**Background**

Builders of conveyors, fans and farm machines carry plain steel shafts on welded frames, usually on a pair of bolt-down bearing supports. They need a complete two-bolt plummer block bearing that a fitter can mount on site. The shaft has no step, thread or keyway, and the frame is rarely square to it. We are a bearing maker with machining, grinding, heat treatment, presswork and assembly. Forges, foundries, plastics and rubber moulders, sinter shops, platers and fastener stockists all supply us.

**Goals**

- Carry 3 kN radially toward the frame plus 1 kN of thrust either way, for 6,000 hours at 500 rpm.
- Stand 10 kN toward the frame at rest.
- Run at up to 1,500 rpm on lightly loaded fans.
- Accept a shaft set up to 4° out of square in any direction, and still take fresh grease at that angle.
- Fix to the shaft, and release from it, with hand tools. Drives run one way.
- Let the user replace a worn bearing from any supplier's standard stock and keep the housing.

**Constraints**

- Shaft: 30 mm, drawn or ground, h6 to h9.
- Mounting to ISO 3228, size 206: shaft axis 42.9 ±0.2 mm above the frame, M12 or M14 bolts 121 mm apart.
- Greasing: standard M6 nipple and hand gun.
- Room: 175 mm long, 95 mm high, 60 mm along the shaft.
- Mass: 1.5 kg at most.
- Surroundings: dust, chaff and rain, −20 to +80 °C.
- Volume: 20,000 a year.

## Design

**What the loads ask for**

The running load sets the bearing's life. With 3 kN radial and 1 kN thrust, the equivalent load on a deep groove ball bearing is 0.56 × 3 + 1.5 × 1, or about 3.2 kN. At 500 rpm, 6,000 hours is 180 million turns. The second case is 10 kN at rest, which must not dent the raceways.

A plain bush is the simplest option. With friction of about 0.1, it makes 0.1 × 3,000 N × 0.79 m/s = 240 W of heat at 500 rpm, whatever its length. A block that fills the whole room allowed has about 0.066 m² of surface. At 15 W/m²K it would run some 240 K above the air, and still 120 K if shaft and frame drew off half the heat. So the bearing rolls.

**Four degrees out of square**

An ordinary ball bearing in a rigid bore tolerates only minutes of arc. A double-row self-aligning bearing in a split housing tolerates about 3°, which is still short, and it needs a second casting with cap screws.

I put the swivel outside the bearing instead. The outer ring's outside is a sphere that sits in a matching seat. Standard size 206 inserts to ISO 9628 have a 62 mm sphere, so this choice also answers the call for stock spares. The ring is at most 0.005 mm larger than the seat. Friction then holds the angle and keeps the ring from turning.

The housing stays in one piece. Two notches at shaft height, 22 mm wide and reaching a 33 mm radius, let the 19 mm wide ring enter edgewise. Once swung into line it is captive, because the front mouth of the seat has a radius of 30.2 mm against the ring's 31 mm.

**Balls and rings**

Nine 9.525 mm balls run on a 46 mm circle. By ISO 76 they carry 13.8 × 9 × 9.525² = 11.3 kN at rest, and the dynamic rating is 19.5 kN. The grooves are about 1.8 mm deep, so their shoulders take thrust both ways. Clearance is 0.025 mm, class C3.

Both rings are 100Cr6, turned from tube, hardened and ground. The grease holes and seal grooves are cut while the steel is soft. The balls are bought.

**Gripping a plain shaft**

An adapter sleeve centres well but needs radial room. A sleeve that takes 2.5 mm would leave 0.7 mm of the 3.2 mm of steel under the inner raceway. Set screws through the inner ring would fit, but they hold at two points and depend on staying tight.

I choose an eccentric collar. The inner ring ends in a cam 0.8 mm off centre, and the collar has a matching recess. There is 0.59 mm of radial gap between them. Turning the collar closes it after about 43°, or roughly 50° once shaft play is taken up. The wedge angle is then about atan(0.72 / 18.8) = 2.2°, well inside the friction angle of steel on steel, so it locks itself. Running torque tightens it. A 7° reverse taper draws the collar toward the ring.

An M8 × 1 cup point screw stops the collar backing off. At 12 N m it presses with 12 / (0.2 × 0.008) = 7.5 kN. With friction of 0.15 on both sides of the shaft, that resists about 2.2 kN of thrust. The collar is 42CrMo4, turned from tube, and has a blind hole for a drift. At 44 mm across, it would let the 8 mm long screw stand 1 mm out, where it could catch clothing or a hand. So the collar measures 48 mm, and the screw ends 1 mm below its surface.

**Grease that still arrives at an angle**

The M6 port leads into a groove in the seat, 3.6 mm wide and centred 4 mm behind the middle. Two 1.5 mm holes in the outer ring sit 5.15 mm behind the middle, between the raceway and the seal. If the holes lay at the groove's centre, tilting would carry both away from it. At the groove's rear side, tilting brings one of them inward. Tilted 4° along the line of the holes, that hole lies wholly inside the groove, and the ring still covers the groove's rear edge by 1.3 mm. Tilted across that line, both holes stay almost wholly open. A bought M6 plug closes the port until the user fits a nipple.

**Keeping chaff out**

Each side has an NBR lip ring clamped between two 0.3 mm galvanised washers. The lip is 39.4 mm free on a 40.2 mm ground land. It leans outward, so surplus grease lifts it and dirt presses it down. A ledge in the outer ring sets the squeeze on the rubber at 0.15 mm in 0.8 mm, or 19%. The outer washer's rim is rolled into a groove above that ledge, and its inner edge stops 0.4 mm from the land to shield the lip.

At 40,000 washers of each kind a year, stamping pays for its dies. The lip rings are compression moulded.

**Cage**

The balls go in first, so the cage must enter from one side and hold itself. An injection moulded PA6-GF30 crown does this, with two hooks per ball that catch by 0.3 mm. Windows in its back let the mould form the hooks without an undercut.

**Housing**

At this volume a grey iron green-sand casting gives the arch, feet and seat in one piece. A welded housing would need several cut parts and the same machining afterwards. The faces narrow from 40 mm at the sole to about 25 mm at the crown, which gives draft. The head's opening cannot draw with the pattern, so a core forms it.

The feet are 16 mm high and solid under the bolts. Hollows under the flanks even out the iron. The sole is relieved over the middle 70 mm, so the block stands on its two feet. Only the sole, seat, seat grooves and port are machined, and the rest is painted.

**Order of assembly**

1. Push the inner ring off centre in the outer ring and feed in the balls at the wide side.
2. Space the balls and snap in the cage from the collar side.
3. Add the grease, then lay inner washer, lip ring and outer washer on each side and roll the rims in.
4. Pass the insert edgewise through the notches, swing it into line and plug the port.
5. Put the collar on the cam and start its screw.

On site, the fitter bolts the housing down first and locks the collar last, so the bearing is not preloaded.

**Check against the brief**

- **Running life:** met. (19.5 / 3.2)³ = 226 million turns, about 7,500 hours at 500 rpm.
- **Thrust of 1 kN:** the raceway shoulders take it. The grip on the shaft is estimated at 2.2 kN. It is to be tested both ways on h9 shafting, together with the seat, whose front part is only 7 mm wide and is cut by the notches.
- **10 kN at rest:** met by the balls, at 11.3 kN. The housing is to be load tested, above all the iron bridge under the seat.
- **1,500 rpm:** to be tested. The lip rubs at 3.2 m/s, and the off-centre collar adds some imbalance.
- **4° and regreasing:** met. At 5° the better hole is still 1 mm open.
- **Hand tools:** met, with a drift, a hammer and a 4 mm key.
- **Stock spares:** met for size. Our rings and seats are paired to swivel at 15 N m or less; a spare is not paired, so it may swivel more stiffly or more loosely. Before release, the seat's tolerance must be worked out against the spread of stock spheres. Whether other suppliers' grease holes meet our groove is to be tested.
- **Shaft and mounting:** met at nominal size. The bore is 30 mm and the axis 42.9 mm up. The ±0.2 mm on that height isn't shown; the machining from sole to seat still needs a tolerance that keeps it. The slots are 15.5 × 22.5 mm at 118 mm centres and take either bolt at 121 mm.
- **M6 nipple:** met. The port is threaded M6 × 1, 7 mm deep.
- **Room:** met, at 156 × 82.9 × 50.2 mm, or 51.7 mm along the shaft at 4° of tilt.
- **Mass:** met, at about 1.32 kg.
- **Dirt, rain and −20 to +80 °C:** the materials suit the range. Sealing, especially when cold, is to be tested.
- **20,000 a year:** met by the processes chosen.

Some weak spots remain. The notches remove part of the seat at shaft height, so sideways loads find less support. Pull away from the frame bends the arch, which is not sized for it. A reversing drive would work against the wedge and leave the screw to hold. The seat suits a fixed angle, not a wobbling shaft. The turning shaft and collar can still catch clothing or a hand, so the machine builder must guard them.

design.py (build123d, millimetres) builds the pieces and their assembly, and ends with product, the parts list, where each made piece names the folder of its shop programs. Its other words: bodies: what moves as one, the first standing still; joins: how the copies of a body hold; joints: a tree, each at 0 in the pose drawn; after: joints that move first; holds_by: the pair that keeps a setting, or hand, or load; stops: copies that meet at the end of a range; couples: gears, screws, belts and cables; order: each copy with the way it comes from, and how far; show: about six seconds of the product at work; stands: false if it is held, hung or bolted down; mounted: what a wall, door or bench holds; set: formed after fitting; comes_out: pulls right out; hosted: borne by the machine named in part_of; planet: wheels on a carrier; part_of: the larger machine; carries: the load of its use; yearly: how many are made in a year; spec: the ratings, loads, sizes and flows of such a product; turn: leaves its place by turning; fills: oil, gas, sand, potting or vacuum in a vessel, not drawn.

FILE: design.py
"""Two-bolt plummer block with a sealed insert ball bearing and an eccentric locking collar."""
from math import asin, degrees, radians, sqrt, tan

from build123d import *


# Housing: an ISO 3228 plummer block, size 206; its slots take two M12 or M14 bolts 121 apart
SHAFT_HEIGHT, BOLT_CENTRES = 42.9, 118
SLOT_LENGTH, SLOT_WIDTH = 22.5, 15.5
LENGTH, BASE_WIDTH = 156, 40
FOOT_HEIGHT, FOOT_WIDTH = 16, 38.8
HEAD_R, HEAD_WIDTH, CROWN_R = 40, 25, 80
FLANK_ANGLE, FLANK_FILLET, EDGE_R, DRAFT = 18, 7, 2.5, 2
SCOOP_X, SCOOP_R, SCOOP_FILLET = 57, 16.5, 2.5
RECESS_R, RECESS_ANGLE, RECESS_BOTTOM, RECESS_CORNER, RECESS_FILLET, WEB = 33.5, 5, 9.5, 5, 3.5, 27
RELIEF_LENGTH, RELIEF_HEIGHT, RELIEF_RISE = 70, 2, 0.5
HOLLOW_FROM, HOLLOW_TO, HOLLOW_WIDTH, HOLLOW_DEPTH = 14, 34, 24, 6  # the feet stay solid under the bolts' washers
NOTCH_R, NOTCH_WIDTH, NOTCH_FILLET = 33, 22, 1.5
SPHERE_D, MOUTH_D, SEAT_FRONT = 62, 64, 7  # the seat of an ISO 9628 insert, size 206
SEAT_REAR, REAR_FLARE, NOTCH_FLOOR = 9.5, 5, 0.5
CAP_GROOVE_D, CAP_GROOVE_WIDTH = 65, 1.5  # for an optional end cap
GREASE_OFFSET, GREASE_GROOVE_D, GREASE_GROOVE_WIDTH = 4, 63.5, 3.6  # at full tilt the ring still covers it and one hole lies in it
PORT_ANGLE, PORT_THREAD, PORT_PITCH, PORT_SINK = 45, 6, 1, 6.5  # M6, for a DIN 71412 grease nipple
PORT_DRILL, PORT_DEPTH, PORT_THREAD_DEPTH = 5, 8.5, 7  # the drill stops in the groove and spares the seat
PLUG_SUNK, PLUG_LENGTH, PLUG_KEY, PLUG_SOCKET, PLUG_TIP = 1.5, 4, 3, 2, 4.8  # it shuts the port until a nipple is fitted

# Insert bearing, ISO 9628 size 206; its own z runs from the raceways' centre toward the collar
BORE = 30  # for h6 to h9 shafting
OUTER_WIDTH, OUTER_FACE_D, CHAMFER = 19, 58.6, 0.5
SEAT_GRIP, MISALIGNMENT = 0.005, 5  # at most: rings and seats are graded to swivel at 15 N m or less
OUTER_BORE, LAND_D, INNER_REAR, LEAD_IN = 52, 40.2, 18.3, 1.2
GREASE_HOLE, GREASE_HOLE_Z = 1.5, 5.15  # between raceway and seal, at the rear side of the seat's groove
BALLS, BALL_D, PITCH_D = 9, 9.525, 46
INNER_GROOVE_R, OUTER_GROOVE_R, RADIAL_PLAY = 4.9, 5, 0.025  # clearance class C3
CAM_END = 18.2
CAM_D, CAM_LENGTH, CAM_OFFSET, CAM_TAPER = 37, 4.2, 0.8, 7

# Crown cage
CAGE_WALL, CAGE_BACK, CAGE_RING, CAGE_FILLET, CAGE_DRAFT = 3.8, 5.9, 1.6, 0.8, 1
POCKET_D, CLAW_WALL, HOOK_CATCH, HOOK_WIDTH, WINDOW, WINDOW_SPAN = 9.7, 1, 0.3, 1.4, 1, 8.8

# Seals: a lip ring between two washers
SHEET, BEND_R, SEAL_MOUTH = 0.3, 0.5, 55.2
SHIELD = [(26, 0), (25.6, 2.6), (22.4, 2.6), (21.1, 4)]  # the outer washer's step, flat and cone, as (r, z)
SHIELD_HOLE, CURL_ANGLE = 41, 220
SEAL_BORE, SEAL_STEP, SEAL_GROOVE_D, SEAL_GROOVE_WIDTH = 54.4, 6.5, 56.2, 1.3
WASHER_D, WASHER_HOLE = 54.3, 43.5
RUBBER_D, RUBBER, SQUEEZE = 54.6, 0.8, 0.15
LIP_D, LIP_REACH, LIP_TIP = 39.4, 2, 0.6

# Eccentric collar and its ISO 4029 cup point screw
COLLAR_D, COLLAR_WIDTH, COLLAR_FACE, COLLAR_CHAMFER = 48, 16, 30.2, 1  # its wall sinks the screw
COLLAR_MOUTH, COLLAR_BORE = 37.2, 30.1  # it slips over cam and shaft
DRIFT_D, DRIFT_SINK, DRIFT_DEPTH = 5.5, 6.5, 3.5
SCREW_D, SCREW_KEY, SCREW_SINK = 8, 4, 8.5
SCREW_PITCH, SCREW_LENGTH, SCREW_SOCKET, SCREW_CUP = 1, 8, 3, 5
SCREW_BITE = 120  # degrees past touching, to take up the play and dent the shaft

TAPER = tan(radians(CAM_TAPER))
COLLAR_BACK = COLLAR_FACE - COLLAR_WIDTH
COLLAR_FLOOR_D = COLLAR_MOUTH + 2 * TAPER * (CAM_END - COLLAR_BACK)
LOCK_ANGLE = 2 * degrees(asin((COLLAR_FLOOR_D - CAM_D) / (4 * CAM_OFFSET)))  # from free to wedged
INNER_TRACK_R = (PITCH_D - BALL_D - RADIAL_PLAY) / 2
OUTER_TRACK_R = (PITCH_D + BALL_D) / 2
CAGE_RATIO = (1 - BALL_D / PITCH_D) / 2
BALL_RATIO = -CAGE_RATIO * (PITCH_D + BALL_D) / BALL_D
CLAW_REACH = sqrt((POCKET_D / 2) ** 2 - (BALL_D / 2 - HOOK_CATCH) ** 2)
HOOK_X = sqrt(PITCH_D ** 2 - WINDOW_SPAN ** 2) / 2  # the windows lie on the pitch circle
LEDGE_Z = SEAL_STEP + SHEET + RUBBER - SQUEEZE
RIM_Z = LEDGE_Z + SHEET / 2
RUBBER_Z = SEAL_STEP + SHEET - SQUEEZE / 2
CURL_R = (SEAL_GROOVE_WIDTH - SHEET) / 2
CURL_FOOT = (SEAL_GROOVE_D - SEAL_GROOVE_WIDTH) / 2
SCREW_Z = (CAM_END + COLLAR_FACE) / 2

STANDING, HANGING = (Align.CENTER, Align.CENTER, Align.MIN), (Align.CENTER, Align.CENTER, Align.MAX)
AXIS = Plane.XZ.shift_origin((0, 0, SHAFT_HEIGHT))
PORT = AXIS * Pos(Z=-GREASE_OFFSET) * Rot(Z=-PORT_ANGLE) * Pos(Y=HEAD_R) * Rot(X=-90)
SCREW = Pos(0, COLLAR_D / 2, SCREW_Z) * Rot(X=-90)
DRIFT = Pos(COLLAR_D / 2, 0, SCREW_Z) * Rot(Y=90)


def sphere_r(z, d):
    """Radius of a sphere's section at z from its centre."""
    return sqrt(d * d / 4 - z * z)


def make_body():
    """The housing's outside: crowned arch, flanks and feet, narrowing toward the head."""
    top = SHAFT_HEIGHT + HEAD_R
    with BuildPart() as body:
        with BuildSketch(Plane.XY.offset(SHAFT_HEIGHT).rotated((0, -FLANK_ANGLE, 0))) as section:
            with Locations((HEAD_R - CROWN_R, 0)):
                Circle(CROWN_R)
            Rectangle(top, BASE_WIDTH + 2, align=(Align.MIN, Align.CENTER), mode=Mode.INTERSECT)
        extrude(amount=-top)
        revolve(section.sketch, Axis(AXIS.origin, AXIS.z_dir), 90 - FLANK_ANGLE)
        split(bisect_by=Plane.XY)
        mirror(about=Plane.YZ)
        Box(HEAD_R, BASE_WIDTH + 2, SHAFT_HEIGHT, align=STANDING)
        # feet
        with BuildSketch(Plane.XZ):
            Trapezoid(LENGTH, FOOT_HEIGHT, 90 - DRAFT, align=(Align.CENTER, Align.MIN))
        extrude(amount=BASE_WIDTH / 2 + 1, both=True)
        fillet(body.edges().filter_by(GeomType.ELLIPSE).filter_by_position(Axis.Z, FOOT_HEIGHT - 1, FOOT_HEIGHT + 1), FLANK_FILLET)
        # cheeks
        with BuildSketch(Plane.YZ):
            with BuildLine():
                ThreePointArc((BASE_WIDTH / 2, 0), (FOOT_WIDTH / 2, FOOT_HEIGHT), (HEAD_WIDTH / 2, top + 1))
                Polyline((HEAD_WIDTH / 2, top + 1), (0, top + 1), (0, 0), (BASE_WIDTH / 2, 0))
            make_face()
            mirror(about=Plane.YZ)
        extrude(amount=LENGTH, both=True, mode=Mode.INTERSECT)
        cheeks = body.faces().filter_by(lambda f: abs(f.center().Y) > HEAD_WIDTH / 2)
        toes = body.edges().filter_by(Axis.Y).filter_by_position(Axis.Z, FOOT_HEIGHT - 1, FOOT_HEIGHT + 1)
        fillet([*cheeks.edges().filter_by(lambda e: e.center().Z > 1), *toes], EDGE_R)
        # scoops make room for washer and spanner
        with BuildPart(mode=Mode.SUBTRACT) as scoops:
            with BuildSketch(Plane.XY.offset(FOOT_HEIGHT)):
                with GridLocations(2 * SCOOP_X, 0, 2, 1):
                    Circle(SCOOP_R)
            extrude(amount=SHAFT_HEIGHT, taper=-DRAFT / 2)
            fillet(scoops.edges().group_by(Axis.Z)[0], SCOOP_FILLET)
        # bolt slots
        with BuildSketch():
            with GridLocations(BOLT_CENTRES, 0, 2, 1):
                SlotOverall(SLOT_LENGTH, SLOT_WIDTH)
        extrude(amount=FOOT_HEIGHT + 1, taper=-DRAFT / 2, mode=Mode.SUBTRACT)
    return body.part


def make_relief():
    """What the underside lacks: a shallow arch between the feet, and a hollow under each flank."""
    with BuildPart() as relief:
        with BuildSketch(Plane.XZ) as arch:
            with BuildLine():
                corner = RELIEF_LENGTH / 2 - RELIEF_HEIGHT / 2
                ThreePointArc((-corner, RELIEF_HEIGHT), (0, RELIEF_HEIGHT + RELIEF_RISE), (corner, RELIEF_HEIGHT))
                Polyline((corner, RELIEF_HEIGHT), (RELIEF_LENGTH / 2, 0), (-RELIEF_LENGTH / 2, 0), (-corner, RELIEF_HEIGHT))
            make_face()
            fillet(arch.vertices().group_by(Axis.Y)[-1], EDGE_R)
        extrude(amount=BASE_WIDTH / 2 + 1, both=True)
        with BuildPart() as hollows:
            with BuildSketch():
                with GridLocations(HOLLOW_FROM + HOLLOW_TO, 0, 2, 1):
                    RectangleRounded(HOLLOW_TO - HOLLOW_FROM, HOLLOW_WIDTH, 2 * EDGE_R)
            extrude(amount=HOLLOW_DEPTH, taper=4 * DRAFT)
            fillet(hollows.edges().group_by(Axis.Z)[-1], EDGE_R)
    return relief.part


def make_recesses():
    """The sunken panel in each face, the flared rear mouth, and the two notches that let the insert in edgewise."""
    with BuildPart() as room:
        with BuildSketch(AXIS.offset(WEB / 2)) as panel:
            with BuildLine():
                arc = CenterArc((0, 0), RECESS_R, RECESS_ANGLE, 180 - 2 * RECESS_ANGLE)
                low = RECESS_BOTTOM - SHAFT_HEIGHT
                wide = (arc @ 0).X + ((arc @ 0).Y - low) * tan(radians(RECESS_ANGLE))
                Polyline(arc @ 1, (-wide, low), (wide, low), arc @ 0)
            make_face()
            fillet(panel.vertices().group_by(Axis.Y)[0], RECESS_CORNER)
        extrude(amount=(BASE_WIDTH - WEB) / 2, taper=-DRAFT)
        fillet(room.edges().group_by(Axis.Y)[-1], RECESS_FILLET)
        mirror(about=Plane.XZ)
        with Locations(AXIS.offset(-SEAT_REAR)):
            Cone(MOUTH_D / 2, sphere_r(SEAT_REAR, SPHERE_D), REAR_FLARE, align=HANGING)
        with BuildPart() as notches:
            with BuildSketch(AXIS.offset(-NOTCH_FLOOR)) as outline:
                Circle(NOTCH_R)
                Rectangle(LENGTH, NOTCH_WIDTH, mode=Mode.INTERSECT)
                fillet(outline.vertices(), EDGE_R)
            extrude(amount=BASE_WIDTH / 2)
            fillet(notches.edges().group_by(Axis.Y)[-1], NOTCH_FILLET)
    return room.part


def make_housing():
    with BuildPart() as housing:
        add(make_body())
        add([make_relief(), make_recesses()], mode=Mode.SUBTRACT)
        # spherical seat, with the cap groove in front and the grease groove behind
        with BuildPart(AXIS, mode=Mode.SUBTRACT):
            Sphere(SPHERE_D / 2, rotation=(0, 0, -90))
            with Locations((0, 0, SEAT_FRONT)):
                Cylinder(MOUTH_D / 2, BASE_WIDTH, align=STANDING)
                Cylinder(CAP_GROOVE_D / 2, CAP_GROOVE_WIDTH, align=STANDING)
            with Locations((0, 0, -GREASE_OFFSET)):
                Cylinder(GREASE_GROOVE_D / 2, GREASE_GROOVE_WIDTH)
        with Locations(PORT):
            CounterSinkHole(PORT_THREAD / 2, PORT_SINK / 2, PORT_THREAD_DEPTH, 90)
            Hole(PORT_DRILL / 2, PORT_DEPTH)
    return housing.part


def make_outer_ring():
    half = OUTER_WIDTH / 2
    with BuildPart() as ring:
        with BuildSketch(Plane.XZ):
            Circle((SPHERE_D + SEAT_GRIP) / 2)
            Polygon((OUTER_BORE / 2, half), (OUTER_BORE / 2, -half), (OUTER_FACE_D / 2, -half), (OUTER_FACE_D / 2 + half, 0), (OUTER_FACE_D / 2, half),
                    align=None, mode=Mode.INTERSECT)
            with Locations((OUTER_TRACK_R - OUTER_GROOVE_R, 0)):
                Circle(OUTER_GROOVE_R, mode=Mode.SUBTRACT)
        revolve(axis=Axis.Z)
        # seal seats: a step for washer and rubber, then a ledge that leads the curl into its groove
        for side in (Plane.XY, -Plane.XY):
            with Locations(side.offset(SEAL_STEP)):
                Cylinder(SEAL_BORE / 2, OUTER_WIDTH, align=STANDING, mode=Mode.SUBTRACT)
            with Locations(side.offset(LEDGE_Z)):
                Cylinder(SEAL_MOUTH / 2, OUTER_WIDTH, align=STANDING, mode=Mode.SUBTRACT)
                Cylinder(SEAL_GROOVE_D / 2, SEAL_GROOVE_WIDTH, align=STANDING, mode=Mode.SUBTRACT)
        with Locations((0, 0, -GREASE_HOLE_Z)):
            Cylinder(GREASE_HOLE / 2, SPHERE_D, rotation=(0, 90, 0), mode=Mode.SUBTRACT)
    return ring.part


def make_inner_ring():
    shoulder = CAM_END - CAM_LENGTH
    with BuildPart() as ring:
        with Locations((0, 0, shoulder)):
            Cylinder(LAND_D / 2, INNER_REAR + shoulder, align=HANGING)
        chamfer(ring.edges().sort_by(Axis.Z)[0], LEAD_IN)
        chamfer(ring.edges().sort_by(Axis.Z)[-1], CHAMFER)
        Torus(INNER_TRACK_R + INNER_GROOVE_R, INNER_GROOVE_R, mode=Mode.SUBTRACT)
        # the cam's reverse taper draws the collar in as it wedges
        with Locations((0, CAM_OFFSET, shoulder)):
            Cone(CAM_D / 2 - TAPER * CAM_LENGTH, CAM_D / 2, CAM_LENGTH, align=STANDING)
        chamfer(ring.edges().sort_by(Axis.Z)[-1], CHAMFER)
        Hole(BORE / 2)
        chamfer(ring.edges(Select.LAST).filter_by(GeomType.CIRCLE), CHAMFER)
    return ring.part


def make_windows():
    """An opening in the cage's back over each hook, through which the mould forms it."""
    with BuildPart() as windows:
        with BuildSketch():
            with PolarLocations(HOOK_X, BALLS), GridLocations(0, WINDOW_SPAN, 1, 2):
                Rectangle(HOOK_WIDTH, WINDOW)
        extrude(amount=CAGE_BACK, taper=-CAGE_DRAFT)
    return windows.part


def make_cage():
    """A back ring with a pair of claws round each ball; a hook on each claw snaps past the ball's middle."""
    with BuildPart() as pocket:
        Cylinder(POCKET_D / 2, POCKET_D, align=HANGING)
        with Locations((HOOK_X - PITCH_D / 2, 0)):
            Box(HOOK_WIDTH, 2 * POCKET_D, POCKET_D, align=HANGING, mode=Mode.SUBTRACT)
        Sphere(POCKET_D / 2)
    root = CAGE_BACK - CAGE_RING
    with BuildPart() as cage:
        with Locations((0, 0, root)):
            Cylinder(PITCH_D, CAGE_RING, align=STANDING)
        with BuildSketch(-Plane.XY.offset(root)):
            with PolarLocations(PITCH_D / 2, BALLS):
                Rectangle(2 * CAGE_WALL, POCKET_D + 2 * CLAW_WALL)
        extrude(amount=root + CLAW_REACH, taper=CAGE_DRAFT)
        fillet(cage.edges(Select.LAST).group_by(Axis.Z)[-1], CAGE_FILLET)
        with BuildSketch(Plane.XZ):
            with Locations((PITCH_D / 2, CAGE_BACK)):
                Trapezoid(CAGE_WALL, CAGE_BACK + CLAW_REACH, 90 - CAGE_DRAFT, rotation=180, align=(Align.CENTER, Align.MIN))
        revolve(axis=Axis.Z, mode=Mode.INTERSECT)
        with PolarLocations(PITCH_D / 2, BALLS):
            add(pocket.part, mode=Mode.SUBTRACT)
        add(make_windows(), mode=Mode.SUBTRACT)
    return cage.part


def make_ball():
    with BuildPart() as ball:
        Sphere(BALL_D / 2)
    return ball.part


def pressed_sheet(points, curl=0):
    """Sheet whose middle line runs through points (r, z), and curls on through so many degrees from the last."""
    with BuildPart() as sheet:
        with BuildSketch(Plane.XZ):
            with BuildLine():
                FilletPolyline(*points, radius=BEND_R)
                if curl:
                    JernArc(points[-1], (1, 0), CURL_R, curl)
            trace(line_width=SHEET)
        revolve(axis=Axis.Z)
    return sheet.part


def make_inner_washer():
    with BuildPart() as washer:
        Cylinder(WASHER_D / 2, SHEET, align=STANDING)
        Hole(WASHER_HOLE / 2)
    return washer.part


def make_lip_ring():
    """Drawn free: thicker than its gap, larger than the bore that it seals in, and smaller than the land that it wipes."""
    heel = WASHER_HOLE / 2 + RUBBER / 2
    with BuildPart() as ring:
        with BuildSketch(Plane.XZ):
            Polygon((RUBBER_D / 2, 0), (RUBBER_D / 2, RUBBER), (heel, RUBBER), (LIP_D / 2 + LIP_TIP, LIP_REACH + LIP_TIP),
                    (LIP_D / 2, LIP_REACH + LIP_TIP), (LIP_D / 2, LIP_REACH), (WASHER_HOLE / 2, 0), align=None)
        revolve(axis=Axis.Z)
    return ring.part


def make_outer_washer():
    """Its curl is rolled tight against the ledge, the bottom and the lip of the outer ring's groove; its cone guards the rubber."""
    return pressed_sheet([(SHIELD_HOLE / 2, SHIELD[-1][1]), *SHIELD[::-1], (CURL_FOOT, 0)], CURL_ANGLE)


def make_collar():
    with BuildPart() as collar:
        with Locations((0, 0, COLLAR_BACK)):
            Cylinder(COLLAR_D / 2, COLLAR_WIDTH, align=STANDING)
        chamfer(collar.edges().sort_by(Axis.Z)[-1], COLLAR_CHAMFER)
        chamfer(collar.edges().sort_by(Axis.Z)[0], CHAMFER)
        Hole(COLLAR_BORE / 2)
        chamfer(collar.edges(Select.LAST).sort_by(Axis.Z)[-1], CHAMFER)
        with Locations((0, CAM_OFFSET, COLLAR_BACK)):
            Cone(COLLAR_MOUTH / 2, COLLAR_FLOOR_D / 2, CAM_END - COLLAR_BACK, align=STANDING, mode=Mode.SUBTRACT)
        chamfer(collar.edges(Select.LAST).sort_by(Axis.Z)[0], CHAMFER)
        with Locations(SCREW):
            CounterSinkHole(SCREW_D / 2, SCREW_SINK / 2, COLLAR_D / 2, 90)
        with Locations(DRIFT):
            CounterSinkHole(DRIFT_D / 2, DRIFT_SINK / 2, DRIFT_DEPTH, 90)
    return collar.part


def grub_screw(d, length, tip, key, socket):
    with BuildPart() as screw:
        Cylinder(d / 2, length, align=HANGING)
        chamfer(screw.edges().sort_by(Axis.Z)[0], (d - tip) / 2)
        chamfer(screw.edges().sort_by(Axis.Z)[-1], CHAMFER)
        with BuildSketch():
            RegularPolygon(key / 2, 6, major_radius=False)
        extrude(amount=-socket, mode=Mode.SUBTRACT)
    return screw.part


def make_set_screw():
    with BuildPart() as screw:
        add(grub_screw(SCREW_D, SCREW_LENGTH, SCREW_CUP, SCREW_KEY, SCREW_SOCKET))
        with Locations((0, 0, -SCREW_LENGTH)):
            Cone(SCREW_CUP / 2 - CHAMFER / 2, 0, SCREW_CUP / 4, align=STANDING, mode=Mode.SUBTRACT)
    return screw.part


def make_port_plug():
    return grub_screw(PORT_THREAD, PLUG_LENGTH, PLUG_TIP, PLUG_KEY, PLUG_SOCKET)


if __name__ == "__main__":
    insert = AXIS.location
    sides = [insert, insert * Rot(Y=180)]
    ball, inner_washer, lip_ring, outer_washer = make_ball(), make_inner_washer(), make_lip_ring(), make_outer_washer()
    assembly = Compound(children=[
        Location() * make_housing(),  # Housing-1
        PORT * Pos(Z=-PLUG_SUNK) * make_port_plug(),  # Port plug-1
        insert * Rot(Z=90 - PORT_ANGLE) * make_outer_ring(),  # Outer ring-1
        insert * Rot(Z=LOCK_ANGLE) * make_inner_ring(),  # Inner ring-1
        *[insert * place * ball for place in PolarLocations(PITCH_D / 2, BALLS)],  # Ball
        insert * make_cage(),  # Cage-1
        *[side * Pos(Z=SEAL_STEP) * inner_washer for side in sides],  # Inner washer
        *[side * Pos(Z=RUBBER_Z) * lip_ring for side in sides],  # Lip ring
        *[side * Pos(Z=RIM_Z) * outer_washer for side in sides],  # Outer washer
        insert * make_collar(),  # Collar-1
        insert * SCREW * Pos(Z=BORE / 2 + SCREW_LENGTH - COLLAR_D / 2) * make_set_screw(),  # Set screw-1
    ])

CENTRE, FRONT, REAR, TRAVEL = [0, 0, SHAFT_HEIGHT], [0, -1, 0], [0, 1, 0], INNER_REAR + CAM_END
balls = [f"Ball-{n + 1}" for n in range(BALLS)]
seals = [f"{piece}-{n}" for n in (1, 2) for piece in ("Inner washer", "Lip ring", "Outer washer")]
# With the inner ring pushed aside, each ball goes in at Ball-1's place and is rolled round to its own, the farthest first.
turns = {name: (180 - 360 / BALLS * n) % 360 - 180 for n, name in enumerate(balls)}
aside, drop = (OUTER_BORE - LAND_D) / 2 - 0.5, OUTER_TRACK_R - OUTER_BORE / 2 + 0.15
loading = [{"put": [name], "turn": {"at": CENTRE, "axis": FRONT, "angle": turns[name]}, "aside": {"Inner ring-1": [-aside, 0, 0]},
            "path": [[-drop, 0, 0], [0, -TRAVEL, 0]]} for name in sorted(balls, key=lambda name: -abs(turns[name]))]

product = {
    "name": "Plummer block with eccentric locking collar",
    "yearly": 20000,
    "part_of": "conveyor",
    "pieces": {
        "Housing": {"folder": "housing", "material": "cast iron", "finish": "#565b61 paint"},
        "Port plug": {"bought": "flat point set screw ISO 4026 M6 x 4, with DIN 267-28 locking and sealing patch all round", "material": "alloy steel 42CrMo4",
                      "finish": "zinc steel", "threads": [{"male": True, "d": PORT_THREAD, "pitch": PORT_PITCH, "from": [0, 0, 0], "to": [0, 0, -PLUG_LENGTH]}]},
        "Outer ring": {"folder": "outer_ring", "material": "bearing steel 100Cr6", "finish": "zinc steel"},
        "Inner ring": {"folder": "inner_ring", "material": "bearing steel 100Cr6", "finish": "zinc steel"},
        "Ball": {"bought": f"BALL {BALL_D}"},
        "Cage": {"folder": "cage", "material": "PA6-GF30", "finish": "black plastic"},
        "Inner washer": {"folder": "inner_washer", "material": "galvanised steel DX51D", "finish": "zinc steel"},
        "Lip ring": {"folder": "lip_ring", "material": "rubber NBR", "finish": "black rubber"},
        "Outer washer": {"folder": "outer_washer", "material": "galvanised steel DX51D", "finish": "zinc steel", "set": True},
        "Collar": {"folder": "collar", "material": "alloy steel 42CrMo4", "finish": "zinc steel"},
        "Set screw": {"bought": "cup point set screw ISO 4029 M8 x 1 x 8, 45H", "material": "alloy steel 42CrMo4", "finish": "zinc steel",
                      "threads": [{"male": True, "d": SCREW_D, "pitch": SCREW_PITCH, "from": [0, 0, 0], "to": [0, 0, -SCREW_LENGTH]}]},
    },
    "bodies": {"housing": ["Housing-1", "Port plug-1"], "outer": ["Outer ring-1", *seals], "cage": ["Cage-1"], **{name: [name] for name in balls},
               "inner": ["Inner ring-1"], "collar": ["Collar-1"], "screw": ["Set screw-1"]},
    # The washers' curls are rolled in, and the balls turn freely in the pockets that snap over them
    "joins": [*[[f"Outer washer-{n}", "Outer ring-1", "crimp"] for n in (1, 2)], *[["Cage-1", name, "snap"] for name in balls]],
    "joints": [
        {"name": "align", "type": "ball", "on": "housing", "moves": "outer", "at": CENTRE, "axis": FRONT,
         "range": [-MISALIGNMENT, MISALIGNMENT], "holds_by": ["Outer ring-1", "Housing-1"]},
        {"name": "spin", "type": "hinge", "on": "outer", "moves": "inner", "at": CENTRE, "axis": FRONT},
        {"name": "orbit", "type": "hinge", "on": "outer", "moves": "cage", "at": CENTRE, "axis": FRONT},
        *[{"name": f"roll {name}", "type": "hinge", "on": "cage", "moves": name, "at": (AXIS * place).position, "axis": FRONT}
          for name, place in zip(balls, PolarLocations(PITCH_D / 2, BALLS))],
        # The collar wedges, and the screw seats, only on the machine's shaft; without it the collar lies loose on the cam
        {"name": "lock", "type": "hinge", "on": "inner", "moves": "collar", "at": [0, -CAM_END, SHAFT_HEIGHT], "axis": FRONT,
         "range": [0, 2 * LOCK_ANGLE], "hosted": True, "after": {"secure": 360}, "holds_by": ["Collar-1", "Inner ring-1"]},
        {"name": "secure", "type": "screw", "on": "collar", "moves": "screw", "at": [0, -SCREW_Z, SHAFT_HEIGHT + COLLAR_D / 2],
         "axis": [0, 0, 1], "pitch": SCREW_PITCH, "range": [-SCREW_BITE, 360 * ((COLLAR_D - BORE) / 2 / SCREW_PITCH + 1)], "comes_out": True},
    ],
    "stops": [{"joint": "lock", "at": at, "between": ["Collar-1", "Inner ring-1"]} for at in (0, 2 * LOCK_ANGLE)],
    "couples": [{"follows": "orbit", "drive": "spin", "ratio": CAGE_RATIO, "between": ["Ball-1", "Outer ring-1"], "friction": True, "planet": True},
                *[{"follows": f"roll {name}", "drive": "spin", "ratio": BALL_RATIO, "between": [name, "Inner ring-1"], "friction": True, "planet": True}
                  for name in balls]],
    "order": [
        {"put": ["Housing-1"]},
        {"group": "insert", "steps": [
            {"put": ["Outer ring-1"]},
            {"put": ["Inner ring-1"], "from": FRONT, "travel": TRAVEL},
            *loading,
            {"put": ["Cage-1"], "from": FRONT, "travel": TRAVEL},
            *[{"put": [name], "from": FRONT if name.endswith("1") else REAR, "travel": TRAVEL} for name in seals]]},
        {"put": ["@insert"], "turn": {"at": CENTRE, "axis": [1, 0, 0], "angle": 90}, "from": FRONT, "travel": SPHERE_D},
        {"put": ["Port plug-1"], "from": PORT.z_axis.direction, "travel": 2 * PLUG_LENGTH},
        {"put": ["Collar-1"], "turn": {"at": CENTRE, "axis": FRONT, "angle": LOCK_ANGLE}, "from": FRONT, "travel": COLLAR_WIDTH},
        {"put": ["Set screw-1"], "from": [0, 0, 1], "travel": 2 * SCREW_LENGTH},
    ],
    "show": [
        {"move": {"secure": 720}, "seconds": 0.6},
        {"move": {"lock": LOCK_ANGLE}, "seconds": 0.5},
        {"move": {"align.tilt": MISALIGNMENT}, "seconds": 0.5},
        {"move": {"align.tilt": 0}, "seconds": 0.5},
        {"move": {"lock": 0}, "seconds": 0.5},
        {"move": {"secure": 0}, "seconds": 0.6},
        {"move": {"spin": -1080}, "seconds": 3, "steady": True},
    ],
    "stands": False,
    "mounted": ["Housing-1"],
    "carries": [{"on": ["Inner ring-1"], "newtons": 3500}],  # running load; the dynamic rating of size 206 is 19.5 kN
    "fills": [{"in": "Outer ring-1", "of": "lithium grease", "litres": 0.003}],
    "spec": {"size": [LENGTH, COLLAR_FACE + BASE_WIDTH / 2, SHAFT_HEIGHT + HEAD_R], "grams": 1320,
             "mates": [["Housing-1", "UCP 206"], ["Housing-1", "M6"], ["Inner ring-1", f"plain shaft {BORE} h9"]],
             # 11.2 kN is the static rating of size 206; by ISO 76 the nine balls bear 11.3 kN
             "loads": [{"on": "Inner ring-1", "newtons": 11200, "way": [0, 0, -1], "at": CENTRE},
                       {"on": "Inner ring-1", "newtons": 5000, "way": REAR, "at": CENTRE}],
             "flows": [{"of": "grease", "in": (PORT * Pos(Z=-PORT_THREAD_DEPTH)).position, "out": [0, GREASE_HOLE_Z, SHAFT_HEIGHT + PITCH_D / 2], "bore": 1}]},
}
